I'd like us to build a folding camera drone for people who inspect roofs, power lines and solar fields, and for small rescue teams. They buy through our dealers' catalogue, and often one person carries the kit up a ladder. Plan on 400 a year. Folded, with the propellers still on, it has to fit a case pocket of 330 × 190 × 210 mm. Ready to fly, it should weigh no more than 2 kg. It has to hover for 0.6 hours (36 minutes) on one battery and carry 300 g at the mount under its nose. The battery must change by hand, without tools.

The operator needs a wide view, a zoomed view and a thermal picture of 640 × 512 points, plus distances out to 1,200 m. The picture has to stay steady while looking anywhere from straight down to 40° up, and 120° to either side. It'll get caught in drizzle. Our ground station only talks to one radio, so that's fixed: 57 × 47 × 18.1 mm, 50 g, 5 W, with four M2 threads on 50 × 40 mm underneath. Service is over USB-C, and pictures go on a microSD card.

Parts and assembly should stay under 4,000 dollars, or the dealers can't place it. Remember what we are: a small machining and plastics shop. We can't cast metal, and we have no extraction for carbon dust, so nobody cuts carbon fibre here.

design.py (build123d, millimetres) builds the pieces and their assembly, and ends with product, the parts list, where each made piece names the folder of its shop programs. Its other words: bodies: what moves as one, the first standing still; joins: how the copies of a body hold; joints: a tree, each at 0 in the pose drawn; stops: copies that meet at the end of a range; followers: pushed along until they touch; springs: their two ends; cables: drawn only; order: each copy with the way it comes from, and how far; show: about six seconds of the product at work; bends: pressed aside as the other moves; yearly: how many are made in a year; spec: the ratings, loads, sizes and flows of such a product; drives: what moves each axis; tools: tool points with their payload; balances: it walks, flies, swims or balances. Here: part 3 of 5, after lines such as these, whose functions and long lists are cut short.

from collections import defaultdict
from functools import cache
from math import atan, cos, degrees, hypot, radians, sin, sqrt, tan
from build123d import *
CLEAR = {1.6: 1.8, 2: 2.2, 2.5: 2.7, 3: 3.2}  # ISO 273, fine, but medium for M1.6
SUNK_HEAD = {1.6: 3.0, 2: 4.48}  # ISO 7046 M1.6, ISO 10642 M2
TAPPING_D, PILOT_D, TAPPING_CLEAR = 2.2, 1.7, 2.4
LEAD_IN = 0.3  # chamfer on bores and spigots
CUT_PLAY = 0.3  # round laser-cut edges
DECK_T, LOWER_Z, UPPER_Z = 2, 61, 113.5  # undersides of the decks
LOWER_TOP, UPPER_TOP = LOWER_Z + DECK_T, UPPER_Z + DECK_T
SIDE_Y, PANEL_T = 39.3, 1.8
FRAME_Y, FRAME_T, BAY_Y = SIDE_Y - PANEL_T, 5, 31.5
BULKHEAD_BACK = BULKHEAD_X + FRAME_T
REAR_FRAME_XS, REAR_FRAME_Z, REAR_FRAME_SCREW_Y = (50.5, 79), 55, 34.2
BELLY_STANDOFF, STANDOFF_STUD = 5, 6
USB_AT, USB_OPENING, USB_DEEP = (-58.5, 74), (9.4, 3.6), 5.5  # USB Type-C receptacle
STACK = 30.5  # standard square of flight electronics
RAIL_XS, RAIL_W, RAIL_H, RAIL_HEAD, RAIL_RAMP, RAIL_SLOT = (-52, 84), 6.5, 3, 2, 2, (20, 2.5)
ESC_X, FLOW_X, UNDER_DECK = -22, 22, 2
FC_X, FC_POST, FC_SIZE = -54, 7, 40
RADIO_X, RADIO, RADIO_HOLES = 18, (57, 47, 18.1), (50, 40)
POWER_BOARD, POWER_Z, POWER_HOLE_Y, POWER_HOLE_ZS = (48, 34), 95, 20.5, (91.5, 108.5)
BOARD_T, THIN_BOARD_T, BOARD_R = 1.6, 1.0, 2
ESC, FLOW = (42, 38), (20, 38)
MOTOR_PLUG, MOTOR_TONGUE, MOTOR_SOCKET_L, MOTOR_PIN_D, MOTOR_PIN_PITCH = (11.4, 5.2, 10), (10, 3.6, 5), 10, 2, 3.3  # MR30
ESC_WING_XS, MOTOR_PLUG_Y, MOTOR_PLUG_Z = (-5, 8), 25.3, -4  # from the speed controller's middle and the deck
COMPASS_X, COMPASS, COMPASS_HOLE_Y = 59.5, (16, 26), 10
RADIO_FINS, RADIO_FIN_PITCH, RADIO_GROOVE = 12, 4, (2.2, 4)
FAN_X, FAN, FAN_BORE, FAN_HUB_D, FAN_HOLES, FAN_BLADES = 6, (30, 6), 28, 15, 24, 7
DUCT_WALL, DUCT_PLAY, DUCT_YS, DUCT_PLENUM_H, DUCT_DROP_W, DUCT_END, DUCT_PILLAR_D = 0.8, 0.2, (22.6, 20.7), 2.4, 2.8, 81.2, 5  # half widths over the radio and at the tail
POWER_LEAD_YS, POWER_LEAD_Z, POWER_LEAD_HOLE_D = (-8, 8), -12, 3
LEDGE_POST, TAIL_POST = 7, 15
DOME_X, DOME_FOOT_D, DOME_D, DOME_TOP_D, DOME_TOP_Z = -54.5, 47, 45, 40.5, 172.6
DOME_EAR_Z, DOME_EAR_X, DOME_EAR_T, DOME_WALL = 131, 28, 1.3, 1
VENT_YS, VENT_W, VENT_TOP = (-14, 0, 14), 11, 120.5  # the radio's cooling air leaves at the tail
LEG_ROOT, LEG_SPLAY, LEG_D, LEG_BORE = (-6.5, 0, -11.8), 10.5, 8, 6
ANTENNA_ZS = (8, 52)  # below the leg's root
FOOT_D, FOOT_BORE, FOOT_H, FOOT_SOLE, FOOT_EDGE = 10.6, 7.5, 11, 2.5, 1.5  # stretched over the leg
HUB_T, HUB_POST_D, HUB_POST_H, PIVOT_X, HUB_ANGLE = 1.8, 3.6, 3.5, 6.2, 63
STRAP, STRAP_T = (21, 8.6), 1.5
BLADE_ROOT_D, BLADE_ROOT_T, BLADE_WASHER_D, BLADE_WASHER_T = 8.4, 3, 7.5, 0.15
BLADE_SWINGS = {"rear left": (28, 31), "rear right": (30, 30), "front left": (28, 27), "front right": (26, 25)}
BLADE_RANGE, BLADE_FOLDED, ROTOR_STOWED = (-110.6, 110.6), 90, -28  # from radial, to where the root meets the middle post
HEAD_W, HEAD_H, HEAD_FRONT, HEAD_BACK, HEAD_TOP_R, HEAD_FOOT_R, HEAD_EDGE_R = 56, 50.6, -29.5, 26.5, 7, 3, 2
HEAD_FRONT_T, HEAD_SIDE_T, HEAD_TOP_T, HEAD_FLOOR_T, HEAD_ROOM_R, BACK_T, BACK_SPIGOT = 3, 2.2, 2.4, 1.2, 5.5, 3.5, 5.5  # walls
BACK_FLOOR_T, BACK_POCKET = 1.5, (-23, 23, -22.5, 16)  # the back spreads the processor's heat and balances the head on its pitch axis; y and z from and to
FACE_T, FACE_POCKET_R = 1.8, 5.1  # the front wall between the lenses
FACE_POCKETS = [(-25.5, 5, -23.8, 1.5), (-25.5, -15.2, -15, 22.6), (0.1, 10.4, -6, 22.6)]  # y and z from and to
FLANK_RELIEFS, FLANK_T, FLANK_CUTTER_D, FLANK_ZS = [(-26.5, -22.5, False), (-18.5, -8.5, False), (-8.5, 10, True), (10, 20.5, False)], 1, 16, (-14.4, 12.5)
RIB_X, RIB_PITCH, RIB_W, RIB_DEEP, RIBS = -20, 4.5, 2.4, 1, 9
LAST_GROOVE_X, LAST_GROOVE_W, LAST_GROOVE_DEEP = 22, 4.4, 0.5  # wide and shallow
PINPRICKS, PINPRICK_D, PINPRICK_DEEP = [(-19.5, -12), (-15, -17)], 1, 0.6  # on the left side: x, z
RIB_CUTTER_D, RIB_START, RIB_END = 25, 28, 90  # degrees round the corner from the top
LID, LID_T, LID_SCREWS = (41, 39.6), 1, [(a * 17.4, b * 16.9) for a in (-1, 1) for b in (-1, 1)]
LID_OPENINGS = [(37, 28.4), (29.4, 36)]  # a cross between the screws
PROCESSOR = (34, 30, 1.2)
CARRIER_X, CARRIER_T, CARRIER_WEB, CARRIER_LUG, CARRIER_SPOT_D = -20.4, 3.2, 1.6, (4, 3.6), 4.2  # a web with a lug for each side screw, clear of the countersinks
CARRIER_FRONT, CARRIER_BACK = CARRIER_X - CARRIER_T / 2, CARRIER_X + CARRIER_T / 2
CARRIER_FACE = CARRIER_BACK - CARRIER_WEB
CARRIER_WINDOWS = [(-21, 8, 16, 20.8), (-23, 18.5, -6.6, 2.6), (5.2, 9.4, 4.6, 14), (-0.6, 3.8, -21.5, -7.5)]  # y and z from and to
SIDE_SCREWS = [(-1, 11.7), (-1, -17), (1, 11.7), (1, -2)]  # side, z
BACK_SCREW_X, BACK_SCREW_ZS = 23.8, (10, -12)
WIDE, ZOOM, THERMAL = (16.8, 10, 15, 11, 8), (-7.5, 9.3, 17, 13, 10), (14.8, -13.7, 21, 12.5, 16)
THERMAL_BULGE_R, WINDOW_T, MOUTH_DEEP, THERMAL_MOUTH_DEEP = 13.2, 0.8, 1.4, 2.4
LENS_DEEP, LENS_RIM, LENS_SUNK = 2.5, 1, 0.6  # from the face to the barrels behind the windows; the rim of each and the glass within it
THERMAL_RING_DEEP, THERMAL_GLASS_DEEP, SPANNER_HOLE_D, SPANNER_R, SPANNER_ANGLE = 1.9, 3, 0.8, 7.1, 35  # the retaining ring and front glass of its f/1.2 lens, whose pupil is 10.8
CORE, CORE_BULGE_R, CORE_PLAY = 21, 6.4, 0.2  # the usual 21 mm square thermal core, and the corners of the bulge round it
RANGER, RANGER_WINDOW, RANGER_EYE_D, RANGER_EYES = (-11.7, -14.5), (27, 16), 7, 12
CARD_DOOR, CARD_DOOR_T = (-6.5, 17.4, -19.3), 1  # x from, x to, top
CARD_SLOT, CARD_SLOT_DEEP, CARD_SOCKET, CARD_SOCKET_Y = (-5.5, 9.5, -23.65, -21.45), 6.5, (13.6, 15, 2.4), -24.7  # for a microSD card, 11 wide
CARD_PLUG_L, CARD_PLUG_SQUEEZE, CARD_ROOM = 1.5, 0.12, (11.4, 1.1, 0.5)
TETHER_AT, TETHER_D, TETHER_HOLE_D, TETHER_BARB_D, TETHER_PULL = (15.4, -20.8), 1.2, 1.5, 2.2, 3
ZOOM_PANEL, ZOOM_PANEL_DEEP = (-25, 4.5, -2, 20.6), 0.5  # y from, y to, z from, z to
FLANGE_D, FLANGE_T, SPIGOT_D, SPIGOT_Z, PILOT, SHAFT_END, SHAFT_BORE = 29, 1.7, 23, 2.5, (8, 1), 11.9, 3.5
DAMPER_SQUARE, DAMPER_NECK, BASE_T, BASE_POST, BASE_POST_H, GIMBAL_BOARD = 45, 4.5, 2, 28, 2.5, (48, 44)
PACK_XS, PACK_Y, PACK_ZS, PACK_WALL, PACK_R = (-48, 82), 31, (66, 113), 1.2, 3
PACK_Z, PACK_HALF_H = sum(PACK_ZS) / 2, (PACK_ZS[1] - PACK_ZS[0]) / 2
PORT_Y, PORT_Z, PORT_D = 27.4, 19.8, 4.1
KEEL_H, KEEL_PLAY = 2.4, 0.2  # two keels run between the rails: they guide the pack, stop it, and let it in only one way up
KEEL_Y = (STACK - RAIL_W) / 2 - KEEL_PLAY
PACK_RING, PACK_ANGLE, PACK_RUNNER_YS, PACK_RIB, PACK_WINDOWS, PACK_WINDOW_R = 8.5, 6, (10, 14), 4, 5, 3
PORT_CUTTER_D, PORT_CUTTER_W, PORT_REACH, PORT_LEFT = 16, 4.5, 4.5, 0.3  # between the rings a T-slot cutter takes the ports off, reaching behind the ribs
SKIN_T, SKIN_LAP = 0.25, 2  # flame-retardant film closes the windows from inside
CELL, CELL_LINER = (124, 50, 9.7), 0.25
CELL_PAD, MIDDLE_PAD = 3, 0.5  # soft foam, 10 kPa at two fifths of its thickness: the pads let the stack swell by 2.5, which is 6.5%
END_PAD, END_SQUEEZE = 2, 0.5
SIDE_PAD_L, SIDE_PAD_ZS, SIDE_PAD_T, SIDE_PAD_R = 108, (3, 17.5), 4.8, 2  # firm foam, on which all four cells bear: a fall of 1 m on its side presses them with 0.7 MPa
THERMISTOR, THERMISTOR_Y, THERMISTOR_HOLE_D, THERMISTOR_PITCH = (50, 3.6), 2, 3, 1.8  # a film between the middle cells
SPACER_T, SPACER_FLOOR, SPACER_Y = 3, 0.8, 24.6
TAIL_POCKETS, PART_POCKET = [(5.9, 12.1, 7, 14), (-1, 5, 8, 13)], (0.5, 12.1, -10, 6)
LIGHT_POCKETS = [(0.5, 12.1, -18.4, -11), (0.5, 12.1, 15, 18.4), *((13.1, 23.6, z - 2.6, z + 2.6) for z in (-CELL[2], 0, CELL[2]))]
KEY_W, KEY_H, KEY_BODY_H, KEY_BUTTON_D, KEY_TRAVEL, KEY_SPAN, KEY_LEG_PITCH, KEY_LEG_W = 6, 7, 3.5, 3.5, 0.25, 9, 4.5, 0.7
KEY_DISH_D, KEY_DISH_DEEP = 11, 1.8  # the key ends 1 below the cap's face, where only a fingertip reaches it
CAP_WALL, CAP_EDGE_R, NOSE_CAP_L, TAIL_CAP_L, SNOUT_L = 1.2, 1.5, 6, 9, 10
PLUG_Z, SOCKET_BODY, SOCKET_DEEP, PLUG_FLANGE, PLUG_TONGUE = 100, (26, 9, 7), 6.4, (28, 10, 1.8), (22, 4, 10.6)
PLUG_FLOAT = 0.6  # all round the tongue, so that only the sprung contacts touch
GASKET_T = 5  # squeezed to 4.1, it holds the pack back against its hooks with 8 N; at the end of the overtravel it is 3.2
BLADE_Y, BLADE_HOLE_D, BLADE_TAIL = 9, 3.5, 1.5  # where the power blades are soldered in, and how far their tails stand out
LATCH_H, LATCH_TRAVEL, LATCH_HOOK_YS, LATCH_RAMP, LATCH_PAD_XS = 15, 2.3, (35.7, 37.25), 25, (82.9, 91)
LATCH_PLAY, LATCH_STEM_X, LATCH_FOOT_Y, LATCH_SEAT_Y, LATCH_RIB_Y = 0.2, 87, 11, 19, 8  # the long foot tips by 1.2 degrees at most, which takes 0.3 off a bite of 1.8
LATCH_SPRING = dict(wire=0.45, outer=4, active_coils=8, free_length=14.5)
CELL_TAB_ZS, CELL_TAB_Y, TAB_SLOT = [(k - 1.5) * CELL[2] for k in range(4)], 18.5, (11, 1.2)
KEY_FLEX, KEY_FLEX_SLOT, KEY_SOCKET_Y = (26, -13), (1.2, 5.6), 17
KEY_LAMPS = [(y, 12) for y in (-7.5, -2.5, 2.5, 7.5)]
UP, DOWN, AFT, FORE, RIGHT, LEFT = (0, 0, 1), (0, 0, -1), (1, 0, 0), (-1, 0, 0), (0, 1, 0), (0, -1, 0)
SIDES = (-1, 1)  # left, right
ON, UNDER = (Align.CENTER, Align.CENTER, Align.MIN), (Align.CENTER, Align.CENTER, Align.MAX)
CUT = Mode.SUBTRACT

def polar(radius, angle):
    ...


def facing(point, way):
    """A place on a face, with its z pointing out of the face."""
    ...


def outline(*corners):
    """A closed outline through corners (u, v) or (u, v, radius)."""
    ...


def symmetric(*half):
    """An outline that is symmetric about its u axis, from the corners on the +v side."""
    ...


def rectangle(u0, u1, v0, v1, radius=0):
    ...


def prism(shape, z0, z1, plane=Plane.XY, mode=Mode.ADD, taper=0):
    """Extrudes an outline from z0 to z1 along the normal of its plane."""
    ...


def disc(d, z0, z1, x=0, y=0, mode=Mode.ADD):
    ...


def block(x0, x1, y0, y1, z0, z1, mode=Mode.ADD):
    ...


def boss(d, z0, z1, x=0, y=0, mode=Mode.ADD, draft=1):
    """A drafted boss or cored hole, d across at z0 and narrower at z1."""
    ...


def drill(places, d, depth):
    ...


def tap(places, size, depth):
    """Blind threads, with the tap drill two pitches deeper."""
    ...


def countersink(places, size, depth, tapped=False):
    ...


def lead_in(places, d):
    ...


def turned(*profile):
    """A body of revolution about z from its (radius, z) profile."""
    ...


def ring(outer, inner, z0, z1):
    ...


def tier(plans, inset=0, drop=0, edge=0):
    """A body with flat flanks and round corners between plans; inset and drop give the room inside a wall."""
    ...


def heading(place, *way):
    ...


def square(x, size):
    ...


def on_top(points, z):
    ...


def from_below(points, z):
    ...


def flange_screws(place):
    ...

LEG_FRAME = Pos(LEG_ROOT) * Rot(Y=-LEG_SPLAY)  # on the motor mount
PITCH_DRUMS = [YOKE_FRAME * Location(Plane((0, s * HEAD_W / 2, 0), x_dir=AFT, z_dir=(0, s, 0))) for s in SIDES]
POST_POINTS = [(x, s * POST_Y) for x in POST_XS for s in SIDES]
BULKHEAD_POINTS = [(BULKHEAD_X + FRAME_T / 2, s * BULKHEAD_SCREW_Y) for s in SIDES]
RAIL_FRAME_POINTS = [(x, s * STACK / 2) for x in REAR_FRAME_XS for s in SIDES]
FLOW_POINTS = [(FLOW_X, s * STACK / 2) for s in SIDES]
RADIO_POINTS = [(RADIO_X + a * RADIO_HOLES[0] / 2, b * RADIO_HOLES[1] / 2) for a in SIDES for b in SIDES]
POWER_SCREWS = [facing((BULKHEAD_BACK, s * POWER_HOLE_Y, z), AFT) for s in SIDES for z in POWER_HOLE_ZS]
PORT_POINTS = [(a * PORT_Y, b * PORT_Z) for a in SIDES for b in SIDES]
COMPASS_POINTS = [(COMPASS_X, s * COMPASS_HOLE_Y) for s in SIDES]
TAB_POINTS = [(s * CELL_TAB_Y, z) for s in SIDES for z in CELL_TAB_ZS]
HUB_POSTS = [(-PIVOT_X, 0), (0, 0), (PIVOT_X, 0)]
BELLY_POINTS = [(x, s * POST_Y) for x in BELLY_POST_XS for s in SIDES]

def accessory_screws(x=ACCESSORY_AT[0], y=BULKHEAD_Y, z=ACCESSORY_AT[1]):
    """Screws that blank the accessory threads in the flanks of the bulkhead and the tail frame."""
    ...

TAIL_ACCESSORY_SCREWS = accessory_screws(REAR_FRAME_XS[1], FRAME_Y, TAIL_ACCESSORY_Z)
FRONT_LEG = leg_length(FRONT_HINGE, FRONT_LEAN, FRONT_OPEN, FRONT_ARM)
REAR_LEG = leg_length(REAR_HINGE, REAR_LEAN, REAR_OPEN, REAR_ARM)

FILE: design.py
def head_outline(side=0, top=0, floor=0, least=0, core=False):
    """The head seen from behind, so far inside its walls. It bulges round the thermal camera: in a circle at its lens, and squarely at its core."""
    w, high, low = HEAD_W / 2 - side, HEAD_H / 2 - top, -HEAD_H / 2 + floor
    y, reach = THERMAL[0], (THERMAL_BULGE_R - CORE_BULGE_R) * core
    z = THERMAL[1] - reach
    with BuildSketch() as sketch:
        add(outline((-w, low, max(HEAD_FOOT_R - side, least)), (y, low), (y, z), (w, z), (w, high, max(HEAD_TOP_R - side, least)), (-w, high, max(HEAD_TOP_R - side, least))))
        with Locations((y, z)):
            if core:
                SlotCenterToCenter(2 * reach, 2 * (CORE_BULGE_R - floor))
            else:
                Circle(THERMAL_BULGE_R - side)
        if not side:
            fillet(sketch.vertices().sort_by_distance((y - 6 - reach, low, 0))[0], 8)
    return sketch.sketch


def head_room(play=0, core=False):
    return head_outline(HEAD_SIDE_T + play, HEAD_TOP_T + play, HEAD_FLOOR_T + play, HEAD_ROOM_R - play, core)


def side_screws():
    return [facing((CARRIER_X, s * HEAD_W / 2, z), (0, s, 0)) for s, z in SIDE_SCREWS]


def back_screws():
    return [facing((BACK_SCREW_X, s * HEAD_W / 2, z), (0, s, 0)) for s in SIDES for z in BACK_SCREW_ZS]


def rib_cutter(s, deep):
    """What a slitting saw sweeps as it follows the corner, so that the groove runs out at both ends."""
    centre, reach = (s * (HEAD_W / 2 - HEAD_TOP_R), HEAD_H / 2 - HEAD_TOP_R), HEAD_TOP_R - deep + RIB_CUTTER_D / 2
    with BuildSketch() as sketch:
        SlotArc(CenterArc(centre, reach, 90 - s * RIB_START, -s * (RIB_END - RIB_START), mode=Mode.PRIVATE), RIB_CUTTER_D)
    return sketch.sketch


def flank_relief(at_hub):
    """What a T-slot cutter sweeps along the side walls, or above and below the hubs."""
    y, (low, high) = HEAD_W / 2 - FLANK_T - FLANK_CUTTER_D / 2, FLANK_ZS
    with BuildSketch() as sketch:
        if at_hub:
            with Locations([(s * y, z) for s in SIDES for z in FLANK_ZS]):
                Circle(FLANK_CUTTER_D / 2)
        else:
            with Locations([(s * y, (low + high) / 2) for s in SIDES]):
                SlotCenterToCenter(high - low, FLANK_CUTTER_D, rotation=90)
    return sketch.sketch


def make_head_shell():
    face, top = HEAD_FRONT, HEAD_H / 2
    with BuildPart() as shell:
        prism(head_outline(), face, HEAD_BACK, Plane.YZ)
        fillet(shell.edges().group_by(Axis.X)[0], HEAD_EDGE_R)
        prism(head_outline(core=True), CARRIER_BACK - CORE_PLAY - HEAD_FLOOR_T, HEAD_BACK, Plane.YZ)
        prism(head_room(), face + HEAD_FRONT_T, HEAD_BACK, Plane.YZ, CUT)
        prism(head_room(core=True), CARRIER_BACK - CORE_PLAY, HEAD_BACK, Plane.YZ, CUT)
        for pocket in FACE_POCKETS:
            prism(rectangle(*pocket, FACE_POCKET_R), face + FACE_T, face + HEAD_FRONT_T, Plane.YZ, CUT)
        for x0, x1, at_hub in FLANK_RELIEFS:
            prism(flank_relief(at_hub), x0, x1, Plane.YZ, CUT)
        for x, width, deep in [*((RIB_X + k * RIB_PITCH, RIB_W, RIB_DEEP) for k in range(RIBS)), (LAST_GROOVE_X, LAST_GROOVE_W, LAST_GROOVE_DEEP)]:
            for s in SIDES:
                prism(rib_cutter(s, deep), x - width / 2, x + width / 2, Plane.YZ, CUT)
        drill([facing((x, -HEAD_W / 2, z), LEFT) for x, z in PINPRICKS], PINPRICK_D, PINPRICK_DEEP)
        y0, y1, z0, z1 = ZOOM_PANEL
        prism(outline((y0, z0, 3), (y1, z0, 11), (y1, z1, 11), (y0, z1, 4)), face, face + ZOOM_PANEL_DEEP, Plane.YZ, CUT)
        for (y, z, mouth, *_), deep in ((WIDE, MOUTH_DEEP), (ZOOM, MOUTH_DEEP), (THERMAL, THERMAL_MOUTH_DEEP)):
            with Locations(facing((face, y, z), FORE)):
                Cone(mouth / 2 - deep, mouth / 2, deep, align=UNDER, mode=CUT)
        for y, z, _, window, barrel in (WIDE, ZOOM):
            drill([facing((face, y, z), FORE)], window + 0.1, MOUTH_DEEP + WINDOW_T)
            drill([facing((face, y, z), FORE)], barrel + 0.6, HEAD_FRONT_T)
        drill([facing((face, *THERMAL[:2]), FORE)], THERMAL[4] + 0.2, HEAD_FRONT_T)
        (y, z), (w, h) = RANGER, RANGER_WINDOW
        prism(rectangle(y - w / 2, y + w / 2, z - h / 2, z + h / 2, 2.5), face, face + WINDOW_T + 0.2, Plane.YZ, CUT)
        drill([facing((face, y + s * RANGER_EYES / 2, z), FORE) for s in SIDES], RANGER_EYE_D + 0.6, HEAD_FRONT_T)
        w, h = (size / 2 + CUT_PLAY for size in LID)
        prism(rectangle(-w, w, -h, h, 1.6), top - LID_T + 0.3, top, mode=CUT)
        for length, width in LID_OPENINGS:
            prism(rectangle(-length / 2, length / 2, -width / 2, width / 2, 3.5), top - HEAD_TOP_T, top, mode=CUT)
        drill(on_top(LID_SCREWS, top), 1.6, HEAD_TOP_T)
        x0, x1, door_z = CARD_DOOR
        prism(rectangle(x0, x1, -top - 3, door_z, 1.1), HEAD_W / 2 - CARD_DOOR_T, HEAD_W / 2, Plane.XZ, CUT)
        prism(rectangle(*CARD_SLOT, 1.05), HEAD_W / 2 - CARD_SLOT_DEEP, HEAD_W / 2, Plane.XZ, CUT)
        drill([facing((TETHER_AT[0], -HEAD_W / 2, TETHER_AT[1]), LEFT)], TETHER_HOLE_D, HEAD_SIDE_T + 2)
        drill(PITCH_DRUMS, PILOT[0], HEAD_SIDE_T)
        lead_in(PITCH_DRUMS, PILOT[0])
        drill(flange_screws(PITCH_DRUMS[0]) + flange_screws(PITCH_DRUMS[1]), 2, HEAD_SIDE_T)
        countersink(side_screws() + back_screws(), 1.6, HEAD_SIDE_T)
    return shell.part


def inside_wall(places, play):
    return [place * Pos(0, 0, -HEAD_SIDE_T - play) for place in places]


def make_head_back():
    rear, play = HEAD_BACK + BACK_T, 0.05
    with BuildPart() as back:
        prism(head_outline(core=True), HEAD_BACK, rear, Plane.YZ)
        fillet(back.edges().group_by(Axis.X)[-1], HEAD_EDGE_R)
        prism(head_room(play), HEAD_BACK - BACK_SPIGOT, HEAD_BACK, Plane.YZ)  # spigot and pocket
        chamfer(back.edges().group_by(Axis.X)[0], LEAD_IN)
        y0, y1, z0, z1 = BACK_POCKET
        prism(outline((y0, z0, 4.2), (y1, z0, 9), (y1, z1, 4.2), (y0, z1, 4.2)), HEAD_BACK - BACK_SPIGOT, rear - BACK_FLOOR_T, Plane.YZ, CUT)
        drill(inside_wall(back_screws(), play), 1.6, 2.8)
    return back.part


def make_card_door():
    """A hollow rubber plug on a flange, which stands off the shell's round edge as a lip for the nail. Drawn out, it swings aside on its barbed stem."""
    (x0, x1, top), (room_w, room_h, room_deep), x, z = CARD_DOOR, CARD_ROOM, sum(CARD_SLOT[:2]) / 2, sum(CARD_SLOT[2:]) / 2
    rise = HEAD_FLOOR_T - HEAD_H / 2 + HEAD_ROOM_R - TETHER_AT[1] + TETHER_BARB_D / 2
    barb = CARD_DOOR_T - HEAD_SIDE_T - HEAD_ROOM_R + sqrt(HEAD_ROOM_R**2 - rise**2) - TETHER_PULL  # it meets the wall in the shell's inside corner
    with BuildPart() as door:
        prism(rectangle(x0 + 0.2, x1 - 0.2, -HEAD_H / 2, top - 0.2, 1), 0, CARD_DOOR_T)
        prism(rectangle(*(edge + s * CARD_PLUG_SQUEEZE for edge, s in zip(CARD_SLOT, SIDES * 2)), 1.15), -CARD_PLUG_L, 0)
        prism(rectangle(x - room_w / 2, x + room_w / 2, z - room_h / 2, z + room_h / 2, 0.3), -CARD_PLUG_L, room_deep, mode=CUT)
        with Locations(TETHER_AT):
            add(turned((0, 0), (TETHER_D / 2, 0), (TETHER_D / 2, barb), (TETHER_BARB_D / 2, barb), (TETHER_D / 2, barb - 1.8), (0, barb - 1.8)))
    return door.part


def make_card_socket():
    w, deep, h = CARD_SOCKET
    with BuildPart() as socket:
        block(-w / 2, w / 2, 0, deep, 0.7, h)
        block(-w / 2, w / 2, 4.5, deep, 0, 0.7)  # stiffener of the flex
        block(-5.6, 5.6, 0, deep - 2, h - 1.2, h - 0.3, CUT)
    return socket.part


def make_head_lid():
    with BuildPart() as lid:
        prism(rectangle(-LID[0] / 2, LID[0] / 2, -LID[1] / 2, LID[1] / 2, 1.5), 0, LID_T)
        countersink(on_top(LID_SCREWS, LID_T), 1.6, LID_T)
    return lid.part


# Optical units: centre, body (width, height, length, corner radius), barrels (offset, diameter), screws from the centre
OPTICS = {"wide": (WIDE[:2], (15, 15, 12, 2), [(0, WIDE[4])], [(4.8, -4.8), (-4.8, 4.8)]),
          "zoom": (ZOOM[:2], (28, 20, 34, 3), [(0, ZOOM[4])], [(10, 0), (-10, 0)]),
          "thermal": (THERMAL[:2], (CORE, CORE, 22, 1.5), [(0, THERMAL[4])], [(8.2, 8.2), (-8.2, -8.2)]),
          "ranger": (RANGER, (24, 14, 32, 3), [(s * RANGER_EYES / 2, RANGER_EYE_D) for s in SIDES], [(0, 4.6), (0, -4.6)])}


def optic_screws(name, x):
    (y, z), _, _, screws = OPTICS[name]
    return [facing((x, y + dy, z + dz), FORE) for dy, dz in screws]


def make_camera_carrier():
    play, long, half = 0.05, CARRIER_LUG[0], CARRIER_LUG[1] / 2
    edge = HEAD_W / 2 - HEAD_SIDE_T - play
    with BuildPart() as carrier:
        prism(head_room(play), CARRIER_FACE, CARRIER_BACK, Plane.YZ)
        for s, z in SIDE_SCREWS:
            prism(outline((s * edge, z - half), (s * edge, z + half), (s * (edge - long), z + half, 1), (s * (edge - long), z - half, 1)), CARRIER_FRONT, CARRIER_FACE, Plane.YZ)
        for name, ((y, z), _, barrels, _) in OPTICS.items():
            for offset, d in barrels:
                drill([facing((CARRIER_FRONT, y + offset, z), FORE)], d + 0.1, CARRIER_T)
            countersink(optic_screws(name, CARRIER_FACE), 1.6, CARRIER_WEB)
            drill(optic_screws(name, CARRIER_FRONT), CARRIER_SPOT_D, CARRIER_T - CARRIER_WEB)
        for window in CARRIER_WINDOWS:
            prism(rectangle(*window, 1.9), CARRIER_FRONT, CARRIER_BACK, Plane.YZ, CUT)
        tap(inside_wall(side_screws(), play), 1.6, 2.6)
    return carrier.part

def make_optic(name):
    (y, z), (w, h, length, radius), barrels, _ = OPTICS[name]
    front = HEAD_FRONT + (THERMAL_RING_DEEP if name == "thermal" else LENS_DEEP)
    with BuildPart() as unit:
        prism(rectangle(y - w / 2, y + w / 2, z - h / 2, z + h / 2, radius), CARRIER_BACK, CARRIER_BACK + length, Plane.YZ)
        for offset, d in barrels:
            lens = facing((front, y + offset, z), FORE)
            with Locations(lens):
                Cylinder(d / 2, CARRIER_BACK - front, align=UNDER)
            if name == "thermal":
                drill([lens], THERMAL[3] + 0.1, THERMAL_GLASS_DEEP + WINDOW_T - THERMAL_RING_DEEP)
                drill([facing((front, y + dy, z + dz), FORE) for dy, dz in (polar(s * SPANNER_R, SPANNER_ANGLE) for s in SIDES)], SPANNER_HOLE_D, LENS_SUNK)
            else:
                drill([lens], d - 2 * LENS_RIM, LENS_SUNK)
        drill(optic_screws(name, CARRIER_BACK), 1.6, 3)
    return unit.part


def make_window(d):
    with BuildPart() as window:
        disc(d, 0, WINDOW_T)
    return window.part


def make_ranger_window():
    w, h = RANGER_WINDOW[0] / 2 - 0.1, RANGER_WINDOW[1] / 2 - 0.1
    with BuildPart() as window:
        prism(rectangle(-w, w, -h, h, 2.4), 0, WINDOW_T, Plane.YZ)
    return window.part


# ================================================================ battery
def pack_section():
    """Section of the extruded case: a closed tube with a screw port in each corner and two keels."""
    w, h, keel = PACK_Y, PACK_HALF_H, KEEL_Y
    with BuildSketch() as sketch:
        add(rectangle(-w, w, -h, h, PACK_R))
        add(rectangle(PACK_WALL - w, w - PACK_WALL, PACK_WALL - h, h - PACK_WALL, PACK_R - PACK_WALL), mode=CUT)
        for y, z in PORT_POINTS:
            side, level = y / PORT_Y, z / PORT_Z
            add(rectangle(*sorted((y, side * (w - PACK_WALL))), *sorted((z, level * (h - PACK_WALL)))))
            with Locations((y, z)):
                Circle(PORT_D / 2)
                Circle(PILOT_D / 2, mode=CUT)
                with Locations((0, -level * PORT_D / 2)):
                    Rectangle(PILOT_D / 2, PORT_D, mode=CUT)
        for s in SIDES:
            add(outline((s * keel, -h), (s * keel, -h - KEEL_H, 0.4), (s * (keel - PACK_WALL), -h - KEEL_H, 0.4), (s * (keel - PACK_WALL), -h)))
    return sketch.sketch


def pack_extrusion():
    with BuildPart() as bar:
        prism(pack_section(), *PACK_XS, Plane.YZ)
    return bar.part


WINDOW_XS = (PACK_XS[0] + PACK_RING, PACK_XS[1] - PACK_RING)
WINDOW_Y, WINDOW_Z = PACK_Y - PACK_ANGLE, PACK_HALF_H - PACK_ANGLE
PORT_RELIEF_Y, PORT_RELIEF_Z = PACK_Y - PACK_WALL - PORT_LEFT, PACK_HALF_H - PACK_WALL - PORT_LEFT


def pack_windows(reach=0):
    """From and to of each window along the case; with a reach, of what is cut away behind it."""
    first, last = WINDOW_XS
    pitch = (last - first + PACK_RIB) / PACK_WINDOWS
    return [(max(x - reach, first), min(x + pitch - PACK_RIB + reach, last)) for x in (first + k * pitch for k in range(PACK_WINDOWS))]


def make_pack_case():
    h, (inner, outer) = PACK_HALF_H, PACK_RUNNER_YS
    with BuildPart() as case:
        add(pack_extrusion())
        for xs in pack_windows():
            prism(rectangle(*xs, -WINDOW_Z, WINDOW_Z, PACK_WINDOW_R), -PACK_Y, PACK_Y, Plane.XZ, CUT)
            prism(rectangle(*xs, -WINDOW_Y, WINDOW_Y, PACK_WINDOW_R), h - PACK_WALL, h, mode=CUT)
            for ys in ((-WINDOW_Y, -outer), (-inner, inner), (outer, WINDOW_Y)):
                prism(rectangle(*xs, *ys, PACK_WINDOW_R), -h, PACK_WALL - h, mode=CUT)
        for xs in pack_windows(PORT_REACH):
            for s in SIDES:
                prism(rectangle(*xs, -PORT_RELIEF_Z, PORT_RELIEF_Z, PORT_CUTTER_D / 2), s * (PORT_RELIEF_Y - PORT_CUTTER_W), s * PORT_RELIEF_Y, Plane.XZ, CUT)
    return case.part


def pack_skin(half):
    """Closes a row of windows that reach so far to each side."""
    with BuildPart() as skin:
        prism(rectangle(WINDOW_XS[0] - SKIN_LAP, WINDOW_XS[1] + SKIN_LAP, -half - SKIN_LAP, half + SKIN_LAP, 2), 0, SKIN_T)
    return skin.part


def make_wide_skin():
    return pack_skin(WINDOW_Y)


def make_narrow_skin():
    return pack_skin(WINDOW_Z)


def make_cell():
    with BuildPart() as cell:
        prism(rectangle(-CELL[1] / 2, CELL[1] / 2, 0, CELL[2], 1.5), -CELL[0] / 2, CELL[0] / 2, Plane.YZ)
    return cell.part


def cell_face():
    return rectangle(-CELL[0] / 2, CELL[0] / 2, 1 - CELL[1] / 2, CELL[1] / 2 - 1, 2)


def make_cell_pad():
    with BuildPart() as pad:
        prism(cell_face(), 0, CELL_PAD)
    return pad.part


def thermistor_outline(more=0):
    length, half = THERMISTOR[0] + more, THERMISTOR[1] / 2 + more
    return outline((-CELL[0] / 2 - more, -THERMISTOR_Y - half), (length - CELL[0] / 2, -THERMISTOR_Y - half, 1.5), (length - CELL[0] / 2, half - THERMISTOR_Y, 1.5),
                   (-CELL[0] / 2 - more, half - THERMISTOR_Y))


def make_middle_pad():
    """Foam tape between the middle cells, with a bay for the thermistor."""
    with BuildPart() as pad:
        prism(cell_face(), 0, MIDDLE_PAD)
        prism(thermistor_outline(0.5), 0, MIDDLE_PAD, mode=CUT)
    return pad.part


def make_cell_thermistor():
    with BuildPart() as film:
        prism(thermistor_outline(), 0, MIDDLE_PAD)
    return film.part


def make_side_pad():
    """Two lie on each liner; the key flex runs between them."""
    with BuildPart() as pad:
        prism(rectangle(-SIDE_PAD_L / 2, SIDE_PAD_L / 2, *SIDE_PAD_ZS, SIDE_PAD_R), 0, SIDE_PAD_T)
    return pad.part


def stack_end(half, thickness):
    """A plate across the end of the stack, with slots for the tabs and a hole for the thermistor's leads."""
    prism(rectangle(-half, half, -2 * CELL[2], 2 * CELL[2], 2), 0, thickness)
    for s in SIDES:
        for z in CELL_TAB_ZS:
            prism(rectangle(*sorted((s * (CELL_TAB_Y - TAB_SLOT[0] / 2), s * (half + 1))), z - 1.25, z + 1.25), 0, thickness, mode=CUT)
    disc(THERMISTOR_HOLE_D, 0, thickness, THERMISTOR_Y, 0, CUT)


def make_end_pad():
    """Holds the stack lengthwise."""
    with BuildPart() as pad:
        stack_end(CELL[1] / 2, END_PAD)
    return pad.part


def make_board_spacer():
    """Its ribs lie on the battery board, and its floor stands between the cells and the solder tails, 0.7 clear of them."""
    with BuildPart() as spacer:
        stack_end(SPACER_Y, SPACER_T)
        for y0, y1, z0, z1 in [*TAIL_POCKETS, PART_POCKET, *LIGHT_POCKETS]:
            for s in SIDES:
                prism(rectangle(*sorted((s * y0, s * y1)), z0, z1, 0.8), SPACER_FLOOR, SPACER_T, mode=CUT)
    return spacer.part


def make_cell_liner():
    """Insulates the pouches' edges from the case."""
    half = 2 * CELL[2] + MIDDLE_PAD / 2 + 0.7
    with BuildPart() as liner:
        prism(rectangle(-CELL[0] / 2 - 1, CELL[0] / 2 + 1, -half, half, 0.5), 0, CELL_LINER)
    return liner.part


CAP_WELL_D, CAP_WELL_FLOOR = 4.5, 1.5


def cap_body(length, wall=0):
    """An end cap of the battery: its rim lies on z = 0, x runs across the pack."""
    lean = length * tan(radians(1))
    return tier([(0, -PACK_Y, PACK_Y, PACK_HALF_H, PACK_R, PACK_R), (length, lean - PACK_Y, PACK_Y - lean, PACK_HALF_H - lean, PACK_R - lean, PACK_R - lean)], wall, wall, CAP_EDGE_R - wall * 0.7)


def end_cap(length, board):
    """The shell, and four wells whose floors clamp the board on the case's screw ports."""
    add(cap_body(length))
    add(cap_body(length, CAP_WALL), mode=CUT)
    for x, y in PORT_POINTS:
        boss(CAP_WELL_D + 2.2, length - 0.5, board, x, y)
        boss(CAP_WELL_D + 0.2, length, board + CAP_WELL_FLOOR, x, y, CUT)
    drill(from_below(PORT_POINTS, board), TAPPING_CLEAR, CAP_WELL_FLOOR)


def snout_body(wall=0):
    """The shroud on the nose cap, round the socket."""
    w, h = (size / 2 + 0.2 + CAP_WALL for size in SOCKET_BODY[:2])
    return Pos(0, PLUG_Z - PACK_Z) * tier([(NOSE_CAP_L - CAP_WALL / 2, -w - 0.1, w + 0.1, h + 0.1, 2.2, 2.2), (SNOUT_L, -w, w, h, 2.1, 2.1)], wall, wall, 0.6 * (not wall))


def make_pack_nose_cap():
    """The snout keeps the socket from being drawn off its board, and fingers from its contacts."""
    w, h, z = *(size / 2 + PLUG_FLOAT + 0.1 for size in PLUG_TONGUE[:2]), PLUG_Z - PACK_Z
    with BuildPart() as cap:
        end_cap(NOSE_CAP_L, BOARD_T)
        add(snout_body())
        add(snout_body(CAP_WALL), mode=CUT)
        prism(rectangle(-w, w, z - h, z + h, 0.5), SNOUT_L - CAP_WALL, SNOUT_L, mode=CUT)
        chamfer(cap.faces().sort_by(Axis.Z)[-1].inner_wires()[0].edges(), 0.4)
    return cap.part


def latch_notch(more=0):
    half, deep = LATCH_H / 2 + LATCH_PLAY + more, LATCH_STEM_X - PACK_XS[1] + LATCH_PLAY + more
    return outline((-half - 0.3, 0), (half + 0.3, 0), (half, deep), (-half, deep))


def key_dish(wall=0):
    """The hollow round the key, or with a wall the bowl behind it."""
    floor, r = TAIL_CAP_L - KEY_DISH_DEEP - wall, KEY_DISH_D / 2 + wall * sqrt(2)
    return turned((0, floor), (r - (TAIL_CAP_L - floor), floor), (r, TAIL_CAP_L), (0, TAIL_CAP_L))


def make_pack_tail_cap():
    guide, inner = LATCH_H / 2 + LATCH_PLAY, TAIL_CAP_L - CAP_WALL + 0.3
    with BuildPart() as cap:
        end_cap(TAIL_CAP_L, THIN_BOARD_T)
        for s in SIDES:
            for y in (-guide - 0.6, guide + 0.6):  # guides of the latch
                prism(rectangle(*sorted((s * LATCH_RIB_Y - s, s * (PACK_Y - 1))), y - 0.6, y + 0.6), inner, THIN_BOARD_T + 0.2, taper=0.5)
            prism(rectangle(*sorted((s * LATCH_RIB_Y, s * (LATCH_RIB_Y - 1.2))), -guide - 0.6, guide + 0.6), inner, THIN_BOARD_T + 0.2, taper=0.5)  # seat of its spring
            prism(latch_notch(), s * (PACK_Y - 2), s * (PACK_Y + 1), Plane.YZ, CUT)
        add(key_dish(CAP_WALL))
        add(key_dish(), mode=CUT)
        drill([Pos(0, 0, TAIL_CAP_L - KEY_DISH_DEEP)], KEY_BUTTON_D + 0.9, CAP_WALL)
        drill(on_top(KEY_LAMPS, TAIL_CAP_L), 1.6, CAP_WALL)
    return cap.part


LATCH_FOOT_XS = (PACK_XS[1] + THIN_BOARD_T + LATCH_PLAY, PACK_XS[1] + TAIL_CAP_L - CAP_WALL - LATCH_PLAY)  # between the key board and the cap
LATCH_SPRING_X = sum(LATCH_FOOT_XS) / 2
LATCH_CATCH_X = REAR_FRAME_XS[1] - FRAME_T / 2 - 0.1


def make_latch():
    (inner, outer), (pad0, pad1), (foot0, foot1) = LATCH_HOOK_YS, LATCH_PAD_XS, LATCH_FOOT_XS
    stop, under_pad, crest = PACK_Y - CAP_WALL - 0.1, PACK_Y + LATCH_TRAVEL, LATCH_CATCH_X - 0.2
    tip = crest - LATCH_TRAVEL / tan(radians(LATCH_RAMP))
    with BuildPart() as latch:
        prism(outline((tip, inner), (foot0, inner), (foot0, LATCH_FOOT_Y), (foot1, LATCH_FOOT_Y), (foot1, stop, 0.6), (LATCH_STEM_X, stop), (LATCH_STEM_X, under_pad),
                      (pad1, under_pad, 0.5), (pad1, SIDE_Y, 1), (pad0, SIDE_Y, 1), (pad0, outer), (LATCH_CATCH_X, outer), (LATCH_CATCH_X, SIDE_Y),
                      (crest, SIDE_Y), (tip, SIDE_Y - LATCH_TRAVEL)), -LATCH_H / 2, LATCH_H / 2)
        for s in SIDES:  # the pad's edges are bevelled
            prism(outline((SIDE_Y, s * LATCH_H / 2), (SIDE_Y - 1, s * LATCH_H / 2), (SIDE_Y, s * (LATCH_H / 2 - 1))), pad0, pad1, Plane.YZ, CUT)
        drill([facing((LATCH_SPRING_X, LATCH_FOOT_Y, 0), LEFT)], LATCH_SPRING["outer"] + 0.4, LATCH_SEAT_Y - LATCH_FOOT_Y)
    return latch.part


def make_latch_spring():
    return ring(LATCH_SPRING["outer"], LATCH_SPRING["outer"] - 2 * LATCH_SPRING["wire"], 0, LATCH_SEAT_Y - LATCH_RIB_Y)


# ================================================================ boards and bought electronics
def circuit_board(width, height, thickness, holes, d, plated=(), ways=(), way=None):
    """plated: the large holes (x, y, d) for blades and leads; ways: the places of slots of the size way."""
    with BuildPart() as board:
        prism(rectangle(-width / 2, width / 2, -height / 2, height / 2, BOARD_R), 0, thickness)
        drill(on_top(holes, thickness), d, thickness)
        for x, y, size in plated:
            disc(size, 0, thickness, x, y, CUT)
        if ways:
            with BuildSketch(), Locations(*ways):
                SlotOverall(max(way), min(way), rotation=90 * (way[1] > way[0]))
            extrude(amount=thickness, mode=CUT)
    return board.part


def blade_holes(height):
    return [(s * BLADE_Y, height, BLADE_HOLE_D) for s in SIDES]


POWER_HOLES = [(s * POWER_HOLE_Y, z - POWER_Z) for s in SIDES for z in POWER_HOLE_ZS]
PACK_BOARD = (2 * (PACK_Y - CAP_WALL) - 0.4, 2 * (PACK_HALF_H - CAP_WALL) - 0.4)


def make_power_board():
    return circuit_board(*POWER_BOARD, BOARD_T, POWER_HOLES, CLEAR[2], blade_holes(PLUG_Z - POWER_Z) + [(y, POWER_LEAD_Z, POWER_LEAD_HOLE_D) for y in POWER_LEAD_YS])


def make_flight_controller():
    return circuit_board(FC_SIZE, FC_SIZE, BOARD_T, square(0, STACK), CLEAR[2])


def make_gimbal_board():
    return circuit_board(*GIMBAL_BOARD, BOARD_T, square(0, BASE_POST), CLEAR[2])


def make_battery_board():
    return circuit_board(*PACK_BOARD, BOARD_T, PORT_POINTS, TAPPING_CLEAR, blade_holes(PLUG_Z - PACK_Z), TAB_POINTS, TAB_SLOT)


def make_key_board():
    return circuit_board(*PACK_BOARD, THIN_BOARD_T, PORT_POINTS, TAPPING_CLEAR, (), [KEY_FLEX], KEY_FLEX_SLOT)


def blade_tails():
    for x, y, d in blade_holes(0):
        disc(d - 0.2, -BOARD_T - BLADE_TAIL, 0, x, y)


def make_battery_socket():
    (w, h, length), (tw, th, _) = SOCKET_BODY, PLUG_TONGUE
    across, high = tw / 2 + PLUG_FLOAT, th / 2 + PLUG_FLOAT
    with BuildPart() as socket:
        prism(rectangle(-w / 2, w / 2, -h / 2, h / 2, 1), 0, length)
        prism(rectangle(-across, across, -high, high), length - SOCKET_DEEP, length, mode=CUT)
        chamfer(socket.faces().sort_by(Axis.Z)[-1].inner_wires()[0].edges(), LEAD_IN)
        for x, s in square(0, 2):  # sprung leaves on both faces of each power blade
            leaf = outline((s * high, length - 0.7), (s * th / 2, length - 2.2), (s * th / 2, length - 3.2), (s * high, length - 5.5))
            prism(leaf, x * BLADE_Y - 1.5, x * BLADE_Y + 1.5, Plane.YZ)
        blade_tails()
    return socket.part


def make_battery_plug():
    (w, h, length), (tw, th, tl) = PLUG_FLANGE, PLUG_TONGUE
    with BuildPart() as plug:
        prism(rectangle(-w / 2, w / 2, -h / 2, h / 2, 1), 0, length)
        prism(rectangle(-tw / 2, tw / 2, -th / 2, th / 2), length, length + tl)
        chamfer(plug.edges().group_by(Axis.Z)[-1], 0.6)
        blade_tails()
    return plug.part


def make_plug_gasket():
    (w, h, _), (tw, th, _) = PLUG_FLANGE, PLUG_TONGUE
    with BuildPart() as gasket:
        prism(rectangle(-w / 2, w / 2, -h / 2, h / 2, 1), 0, GASKET_T)
        prism(rectangle(-tw / 2 - 0.1, tw / 2 + 0.1, -th / 2 - 0.1, th / 2 + 0.1), 0, GASKET_T, mode=CUT)
    return gasket.part


def make_key_body():
    """Tactile switch 6 x 6, surface mount."""
    side = KEY_W / 2
    leg = [(side - 0.3, 1), (side - 0.3, 1.3), (side + 0.7, 1.3), (side + 0.7, 0.3), (KEY_SPAN / 2, 0.3), (KEY_SPAN / 2, 0), (side + 0.4, 0), (side + 0.4, 1)]
    with BuildPart() as body:
        block(-side, side, -side, side, 0, KEY_BODY_H - 0.4)
        block(0.15 - side, side - 0.15, 0.15 - side, side - 0.15, KEY_BODY_H - 0.4, KEY_BODY_H)  # steel cover
        for x, y in square(0, 0.76 * KEY_W):
            disc(0.14 * KEY_W, KEY_BODY_H, KEY_BODY_H + 0.2, x, y)
        disc(KEY_BUTTON_D + 0.2, KEY_BODY_H - 1.3, KEY_BODY_H + 1.3, mode=CUT)
        for s in SIDES:
            for y in (-KEY_LEG_PITCH / 2, KEY_LEG_PITCH / 2):
                prism(outline(*[(s * x, z) for x, z in leg]), y - KEY_LEG_W / 2, y + KEY_LEG_W / 2, Plane.XZ)
    return body.part


def make_key_button():
    with BuildPart() as button:
        disc(KEY_BUTTON_D, KEY_BODY_H - 0.8, KEY_H)
        chamfer(button.edges().group_by(Axis.Z)[-1], 0.15)
    return button.part


def under_deck_module(width, height, holes):
    """A board that hangs under the lower deck on its own grommets; z = 0 is the deck's underside."""
    prism(rectangle(-width / 2, width / 2, -height / 2, height / 2, 3), -UNDER_DECK - BOARD_T, -UNDER_DECK)
    for x, y in holes:
        disc(5, -UNDER_DECK, 0, x, y)
    drill(on_top(holes, 0), CLEAR[2], UNDER_DECK + BOARD_T)


def motor_plug_places():
    """The mouths of the speed controller's sockets, as (end, side): place."""
    return {(end, s): Location(Plane((x + way * MOTOR_SOCKET_L, s * MOTOR_PLUG_Y, MOTOR_PLUG_Z), x_dir=RIGHT, z_dir=(way, 0, 0)))
            for end, x, way in zip(("front", "rear"), ESC_WING_XS, SIDES) for s in SIDES}


def keyed(width, height):
    """Section of an MR30 plug: one end is round, the other square."""
    return outline((-width / 2, -height / 2), (width / 2, -height / 2, height / 2 - 0.1), (width / 2, height / 2, height / 2 - 0.1), (-width / 2, height / 2))


def make_speed_controller():
    half = MOTOR_PLUG_Y + MOTOR_PLUG[0] / 2
    with BuildPart() as controller:
        under_deck_module(*ESC, square(0, STACK))
        block(*ESC_WING_XS, -half, half, -UNDER_DECK - BOARD_T, -UNDER_DECK)
        with Locations((0, 0, -UNDER_DECK - BOARD_T)), GridLocations(6, 6.5, 6, 4):  # 24 transistors
            Box(5, 5.5, 1, align=UNDER)
        for mouth in motor_plug_places().values():
            prism(keyed(*MOTOR_PLUG[:2]), -MOTOR_SOCKET_L, 0, Plane(mouth))
            prism(keyed(MOTOR_TONGUE[0] + 0.1, MOTOR_TONGUE[1] + 0.1), -MOTOR_TONGUE[2], 0, Plane(mouth), CUT)
            with Locations(mouth * Pos(0, 0, -0.5)), GridLocations(MOTOR_PIN_PITCH, 0, 3, 1):  # slit pins, which spring in their sockets
                Cylinder(MOTOR_PIN_D / 2 + 0.02, MOTOR_TONGUE[2], align=UNDER)
    return controller.part


def make_motor_plug():
    with BuildPart() as plug:
        prism(keyed(*MOTOR_TONGUE[:2]), -MOTOR_TONGUE[2], 0)
        chamfer(plug.edges().group_by(Axis.Z)[0], LEAD_IN)
        prism(keyed(*MOTOR_PLUG[:2]), 0, MOTOR_PLUG[2])
        with GridLocations(MOTOR_PIN_PITCH, 0, 3, 1):
            Cylinder(MOTOR_PIN_D / 2, MOTOR_TONGUE[2], align=UNDER, mode=CUT)
    return plug.part


def make_compass():
    length, width = COMPASS
    with BuildPart() as compass:
        add(circuit_board(length, width, THIN_BOARD_T, [(0, s * COMPASS_HOLE_Y) for s in SIDES], CLEAR[2]))
        block(2, 5, -1.5, 1.5, THIN_BOARD_T, THIN_BOARD_T + 1)  # sensor
        block(-length / 2, 4 - length / 2, -3, 3, THIN_BOARD_T, THIN_BOARD_T + 2.9)  # socket
    return compass.part


def make_flow_sensor():
    with BuildPart() as sensor:
        under_deck_module(*FLOW, [(0, s * STACK / 2) for s in SIDES])
        for y, d in ((-4.5, 7), (5, 5)):  # camera and rangefinder
            disc(d, -UNDER_DECK - BOARD_T - 4, -UNDER_DECK - BOARD_T, 0, y)
    return sensor.part


def make_radio():
    length, width, height = RADIO
    with BuildPart() as radio:
        prism(rectangle(-length / 2, length / 2, -width / 2, width / 2, 2), 0, height)
        with Locations((0, 0, height)), GridLocations(0, RADIO_FIN_PITCH, 1, RADIO_FINS - 1):
            Box(length, *RADIO_GROOVE, align=UNDER, mode=CUT)
        drill(from_below([(x - RADIO_X, y) for x, y in RADIO_POINTS], 0), 2, 4)
    return radio.part


RADIO_FRONT, RADIO_BACK, RADIO_TOP = RADIO_X - RADIO[0] / 2, RADIO_X + RADIO[0] / 2, UPPER_TOP + RADIO[2]
FAN_Z, FAN_SCREWS = RADIO_TOP + DUCT_PLENUM_H + DUCT_WALL, [(FAN_X + s * FAN_HOLES / 2, s * FAN_HOLES / 2) for s in SIDES]


def duct_body(wall=0):
    """From the plenum under the fan, over the fins, down behind the radio and along the deck; with a wall, the room inside, which is open below and at the tail."""
    (wide, narrow), k = DUCT_YS, DUCT_WALL - wall
    front, plenum, drop, end = RADIO_FRONT - DUCT_PLAY - k, FAN_X + FAN[0] / 2 + DUCT_WALL + k, RADIO_BACK + DUCT_DROP_W + k, DUCT_END + wall
    top, lid, tunnel = RADIO_TOP + DUCT_PLENUM_H + k, RADIO_TOP + k, VENT_TOP + 0.5 + k
    with BuildPart() as body:
        prism(outline((front, RADIO_TOP - RADIO_GROOVE[1] - 0.6), (front, top, 0.4 + k), (plenum, top), (plenum + DUCT_PLENUM_H, lid), (drop, lid, 1.5 + k), (drop, tunnel, 2 - k),
                      (end, tunnel), (end, UPPER_TOP), (RADIO_BACK, UPPER_TOP), (RADIO_BACK, RADIO_TOP - RADIO_GROOVE[1] - 0.6)), -wide, wide, Plane.XZ)
        prism(symmetric((front, wide - wall), (COMPASS_X, wide - wall), (COMPASS_X + 10, narrow - wall), (end, narrow - wall)), UPPER_TOP, top, mode=Mode.INTERSECT)
    return body.part


def make_radio_duct():
    """It lies on the radio's fins and leads the fan's air to the vents; its pillars carry the compass's standoffs."""
    with BuildPart() as duct:
        add(duct_body())
        add(duct_body(DUCT_WALL), mode=CUT)
        block(RADIO_FRONT - DUCT_PLAY, RADIO_BACK + DUCT_PLAY, -RADIO[1], RADIO[1], UPPER_TOP, RADIO_TOP, CUT)
        disc(FAN_BORE, FAN_Z - DUCT_WALL, FAN_Z, FAN_X, 0, CUT)
        drill(on_top(FAN_SCREWS, FAN_Z), CLEAR[2] + 0.2, DUCT_WALL)
        for x, y in COMPASS_POINTS:
            disc(DUCT_PILLAR_D, UPPER_TOP, UPPER_TOP + LEDGE_POST, x, y)
        drill(on_top(COMPASS_POINTS, UPPER_TOP + LEDGE_POST), CLEAR[2] + 0.2, LEDGE_POST)
    return duct.part


def make_fan():
    half, height = FAN[0] / 2, FAN[1]
    with BuildPart() as fan:
        prism(rectangle(-half, half, -half, half, 2), 0, height)
        disc(FAN_BORE, 0, height, mode=CUT)
        disc(FAN_HUB_D, 0, height - 0.4)
        with PolarLocations((FAN_BORE + FAN_HUB_D) / 4, 3):  # struts
            Box((FAN_BORE - FAN_HUB_D) / 2 + 1, 1.2, 0.8, align=ON)
        with Locations((0, 0, height / 2 + 0.3)), PolarLocations((FAN_BORE + FAN_HUB_D) / 4 - 1.2, FAN_BLADES):
            Box((FAN_BORE - FAN_HUB_D) / 2 + 1, 6, 0.5, rotation=(35, 0, 0))
        drill(on_top(square(0, FAN_HOLES), height), 2, height)
    return fan.part


def make_satellite_receiver():
    with BuildPart() as receiver:
        disc(DOME_FOOT_D - 1, -BOARD_T, 0)
        prism(rectangle(-DOME_EAR_X - 3, DOME_EAR_X + 3, -3.5, 3.5, 3), -BOARD_T, 0)
        add(turned((0, 0), (16, 0), (14, 36), (0, 36)))  # helical antenna
        drill(on_top([(s * DOME_EAR_X, 0) for s in SIDES], 0), TAPPING_CLEAR, BOARD_T)
    return receiver.part

def make_service_port():
    (w, h) = USB_OPENING
    with BuildPart() as port:
        prism(rectangle(-6.5, 6.5, -4, 4, 1), -USB_DEEP, 0)
        prism(rectangle(0.1 - w / 2, w / 2 - 0.1, 0.1 - h / 2, h / 2 - 0.1, 1.5), 0, PANEL_T)
        prism(rectangle(-4.17, 4.17, -1.28, 1.28, 1.2), PANEL_T - 6.2, PANEL_T, mode=CUT)  # USB Type-C mouth, 8.34 x 2.56
    return port.part


def make_video_processor():
    with BuildPart() as module:
        Box(*PROCESSOR, align=ON)
        block(-8, 8, -8, 8, PROCESSOR[2], PROCESSOR[2] + 2)
    return module.part


def make_leg_antenna():
    with BuildPart() as antenna:
        disc(LEG_BORE - 0.1, -ANTENNA_ZS[1], -ANTENNA_ZS[0])
    return antenna.part


# ================================================================ standard parts
HEADS = {"ISO4762": {1.6: (3, 1.6, 1.5), 2: (3.8, 2, 1.5)}, "ISO7380": {2.5: (4.7, 1.4, 1.5), 3: (5.7, 1.65, 2)}, "TAPPING": {TAPPING_D: (4.2, 1.8, 1.4)}}  # diameter, height, key


def make_screw(standard, size, length):
    r, tip = size / 2, size / 8
    shank = [(0, -length), (r - tip, -length), (r, tip - length)]
    if standard in HEADS:
        d, top, key = HEADS[standard][size]
        head = [(r, 0), (d / 2, 0), *([(d / 2, top - 0.2), (d / 2 - 0.2, top)] if standard == "ISO4762" else [(d / 2, 0.3), (d * 0.42, top * 0.62), (d * 0.26, top)])]
    else:
        d, top, key = SUNK_HEAD[size], 0, size * 0.62
        head = [(r, r - d / 2), (d / 2, 0)]
    with BuildPart() as screw:
        add(turned(*shank, *head, (0, top)))
        with BuildSketch(Plane.XY.offset(top)):
            RegularPolygon(key / 2, 6, major_radius=False)
        extrude(amount=-size * 0.42, mode=CUT)
    return screw.part


def make_hexagon(across, length):
    """An M2 nut or standoff."""
    with BuildPart() as part:
        with BuildSketch():
            RegularPolygon(across / 2, 6, major_radius=False)
            Circle(1, mode=CUT)
        extrude(amount=length)
    return part.part


def make_lock_nut():
    with BuildPart() as nut:
        add(make_hexagon(4, 1.6))
        add(turned((1, 1.6), (1.9, 1.6), (1.6, 2.2), (1, 2.2)))
    return nut.part


def make_dowel(d, length):
    r, c = d / 2, d / 10
    return turned((0, 0), (r - c, 0), (r, c), (r, length - c), (r - c, length), (0, length))


def make_stud_standoff():
    """Its stud points down from z = 0."""
    with BuildPart() as standoff:
        add(make_hexagon(4, BELLY_STANDOFF))
        disc(2, -STANDOFF_STUD, 1)
    return standoff.part


# ================================================================ where each copy stands, and the order of work
places, bodies, joins, order = defaultdict(list), defaultdict(list, airframe=[]), [], []
joints, stops, followers, springs, drives, cables = [], [], [], [], [], []
SCREW_NAMES = {"ISO4762": "Cap screw", "ISO10642": "Countersunk screw", "ISO7046": "Countersunk screw", "ISO7380": "Button screw", "TAPPING": "Tapping screw"}
screw_kinds = {}


def xyz(vector):
    return [round(v, 4) for v in Vector(vector)]


class Bench:
    """The steps that build the aircraft, or one group that is built aside."""

    def __init__(self, name=None, body="airframe"):
        self.name, self.body, self.steps, self.wiring = name, body, [], {}

    def stand(self, piece, at, body=None):
        places[piece].append(at)
        copy = f"{piece}-{len(places[piece])}"
        bodies[body or self.body].append(copy)
        return copy

    def step(self, copies, way=None, travel=30, **more):
        self.steps.append({**self.wiring, "put": copies, **({"from": xyz(way), "travel": travel} if way else {}), **more})
        self.wiring = {}

    def wire(self, work):
        """Work on the cables that is done before the next piece goes on."""
        self.wiring = {"wire_first": work}

    def put(self, piece, at=Location(), way=None, travel=30, body=None):
        copy = self.stand(piece, at, body)
        self.step([copy], way, travel)
        return copy

    def put_all(self, piece, ats, way, travel=30, body=None):
        copies = [self.stand(piece, at, body) for at in ats]
        self.step(copies, way, travel)
        return copies

    def screws(self, standard, size, length, ats, body=None):
        """Screws go in along their own axes; those that point the same way share a step."""
        piece = f"{SCREW_NAMES[standard]} {'' if standard == 'TAPPING' else 'M'}{size}x{length}"
        screw_kinds[piece] = standard, size, length
        ways = defaultdict(list)
        for at in ats:
            ways[tuple(xyz(heading(at, *UP)))].append(at)
        return [copy for way, some in ways.items() for copy in self.put_all(piece, some, way, length + 4, body)]

    def take(self, group, way=None, travel=30, **more):
        order.append({"group": group.name, "steps": group.steps})
        self.step([f"@{group.name}"], way, travel, **more)


def lifted(ats, height):
    return [at * Pos(0, 0, height) for at in ats]


def joint(name, on, moves, at, axis=UP, kind="hinge", **more):
    joints.append({"name": name, "type": kind, "on": on, "moves": moves, "at": xyz(at.position), "axis": xyz(heading(at, *axis)), **more})


craft = Bench()

# ---- Lower frame, with the speed controller, flow sensor and power board
craft.put("Lower deck")
craft.put("Front bulkhead", way=UP)
craft.screws("ISO4762", 2, 5, from_below(BULKHEAD_POINTS, LOWER_Z))
craft.screws("ISO7046", 1.6, 3, accessory_screws())
middle_frame = craft.put("Middle frame", way=DOWN, travel=70)
craft.put("Tail frame", way=DOWN, travel=70)
craft.screws("ISO7046", 1.6, 4, TAIL_ACCESSORY_SCREWS)
rails = craft.put_all("Battery rail", [Pos(0, s * STACK / 2, LOWER_TOP) for s in SIDES], UP, 60)
craft.screws("ISO10642", 2, 10, on_top(RAIL_FRAME_POINTS, LOWER_TOP + RAIL_H))
speed_controller = craft.put("Speed controller", Pos(ESC_X, 0, LOWER_Z), DOWN)
craft.put("Flow sensor", Pos(FLOW_X, 0, LOWER_Z), DOWN)
craft.screws("ISO4762", 2, 8, from_below(square(ESC_X, STACK) + FLOW_POINTS, LOWER_Z - UNDER_DECK - BOARD_T))
craft.put_all("Post", on_top(POST_POINTS, 0), UP)
craft.screws("ISO4762", 2, 6, from_below([p for p in POST_POINTS if p not in BELLY_POINTS], LOWER_Z))
craft.put_all("Stud standoff", [Pos(x, y, LOWER_Z) * Rot(X=180) for x, y in BELLY_POINTS], DOWN, 12)

# Its 12 AWG leads join the power board to the speed controller on the bench; the board is passed up through the deck's window.
power = Bench("power board")
POWER_FRAME = Location(Plane((BULKHEAD_BACK, 0, POWER_Z), x_dir=RIGHT, z_dir=AFT))
PLUG_FRAME = POWER_FRAME * Pos(0, PLUG_Z - POWER_Z, BOARD_T)
power_board, battery_plug = power.put("Power board", POWER_FRAME), power.put("Battery plug", PLUG_FRAME, AFT)
gasket = power.put("Plug gasket", PLUG_FRAME * Pos(0, 0, PLUG_FLANGE[2]), AFT)
joins.extend([[power_board, battery_plug, "solder"], [gasket, battery_plug, "glue"]])
craft.take(power, AFT, 20)
craft.screws("ISO4762", 2, 6, lifted(POWER_SCREWS, BOARD_T))


# ---- Arms
def build_leg(label, end, mount):
    leg, root = Bench(f"{label} leg", f"{label} arm"), mount * LEG_FRAME
    down, length = heading(root, *DOWN), FRONT_LEG if end == "front" else REAR_LEG
    socket = leg.put("Leg socket", root)
    tube = leg.put(f"{end.title()} leg", root * Pos(0, 0, -1), down, 16)
    joins.append([tube, socket, "glue"])
    if end == "front":
        joins.append([leg.put("Leg antenna", root, down, 70), tube, "glue"])
    joins.append([leg.put("Foot", root * Pos(0, 0, -1 - length - FOOT_SOLE), down, 12), tube, "press"])
    return leg


def build_propeller(label, hub, clockwise):
    """Hub, two blades between a plain and a spring washer, and the strap."""
    hand, up = (1 if clockwise else -1), heading(hub, *UP)
    propeller = Bench(f"{label} propeller", f"{label} rotor")
    hub_copy = propeller.put("Propeller hub", hub)
    pivots = [hub * Rot(Z=half) * Pos(PIVOT_X, 0, HUB_T) for half in (0, 180)]
    propeller.put_all("Blade washer", pivots, up, 8)
    for k, pivot, swing in zip((1, 2), pivots, BLADE_SWINGS[label]):
        name, at = f"{label} blade {k}", pivot * Pos(0, 0, BLADE_WASHER_T + BLADE_ROOT_T / 2) * Rot(Z=hand * swing)
        blade = propeller.put("Clockwise blade" if clockwise else "Anticlockwise blade", at, up, 12, name)
        washer = propeller.put("Spring washer", pivot * Pos(0, 0, HUB_POST_H), up, 8)
        joint(name, f"{label} rotor", name, at, (0, 0, hand), range=[limit - swing for limit in BLADE_RANGE], holds_by=[washer, blade])  # its spin throws it straight
        stops.extend({"joint": name, "at": limit - swing, "between": [blade, hub_copy]} for limit in BLADE_RANGE)
    strap = hub * Pos(0, 0, HUB_T + HUB_POST_H)
    propeller.put("Hub strap", strap, up)
    propeller.screws("ISO10642", 2, 5, [strap * at for at in on_top(HUB_POSTS, STRAP_T)])
    return propeller


def stowed(label):
    """Both blades of a rotor laid one way, and turned back along their arm."""
    first, second = BLADE_SWINGS[label]
    return {f"{label} blade 1": BLADE_FOLDED - first, f"{label} blade 2": -BLADE_FOLDED - second, f"{label} rotor": ROTOR_STOWED}
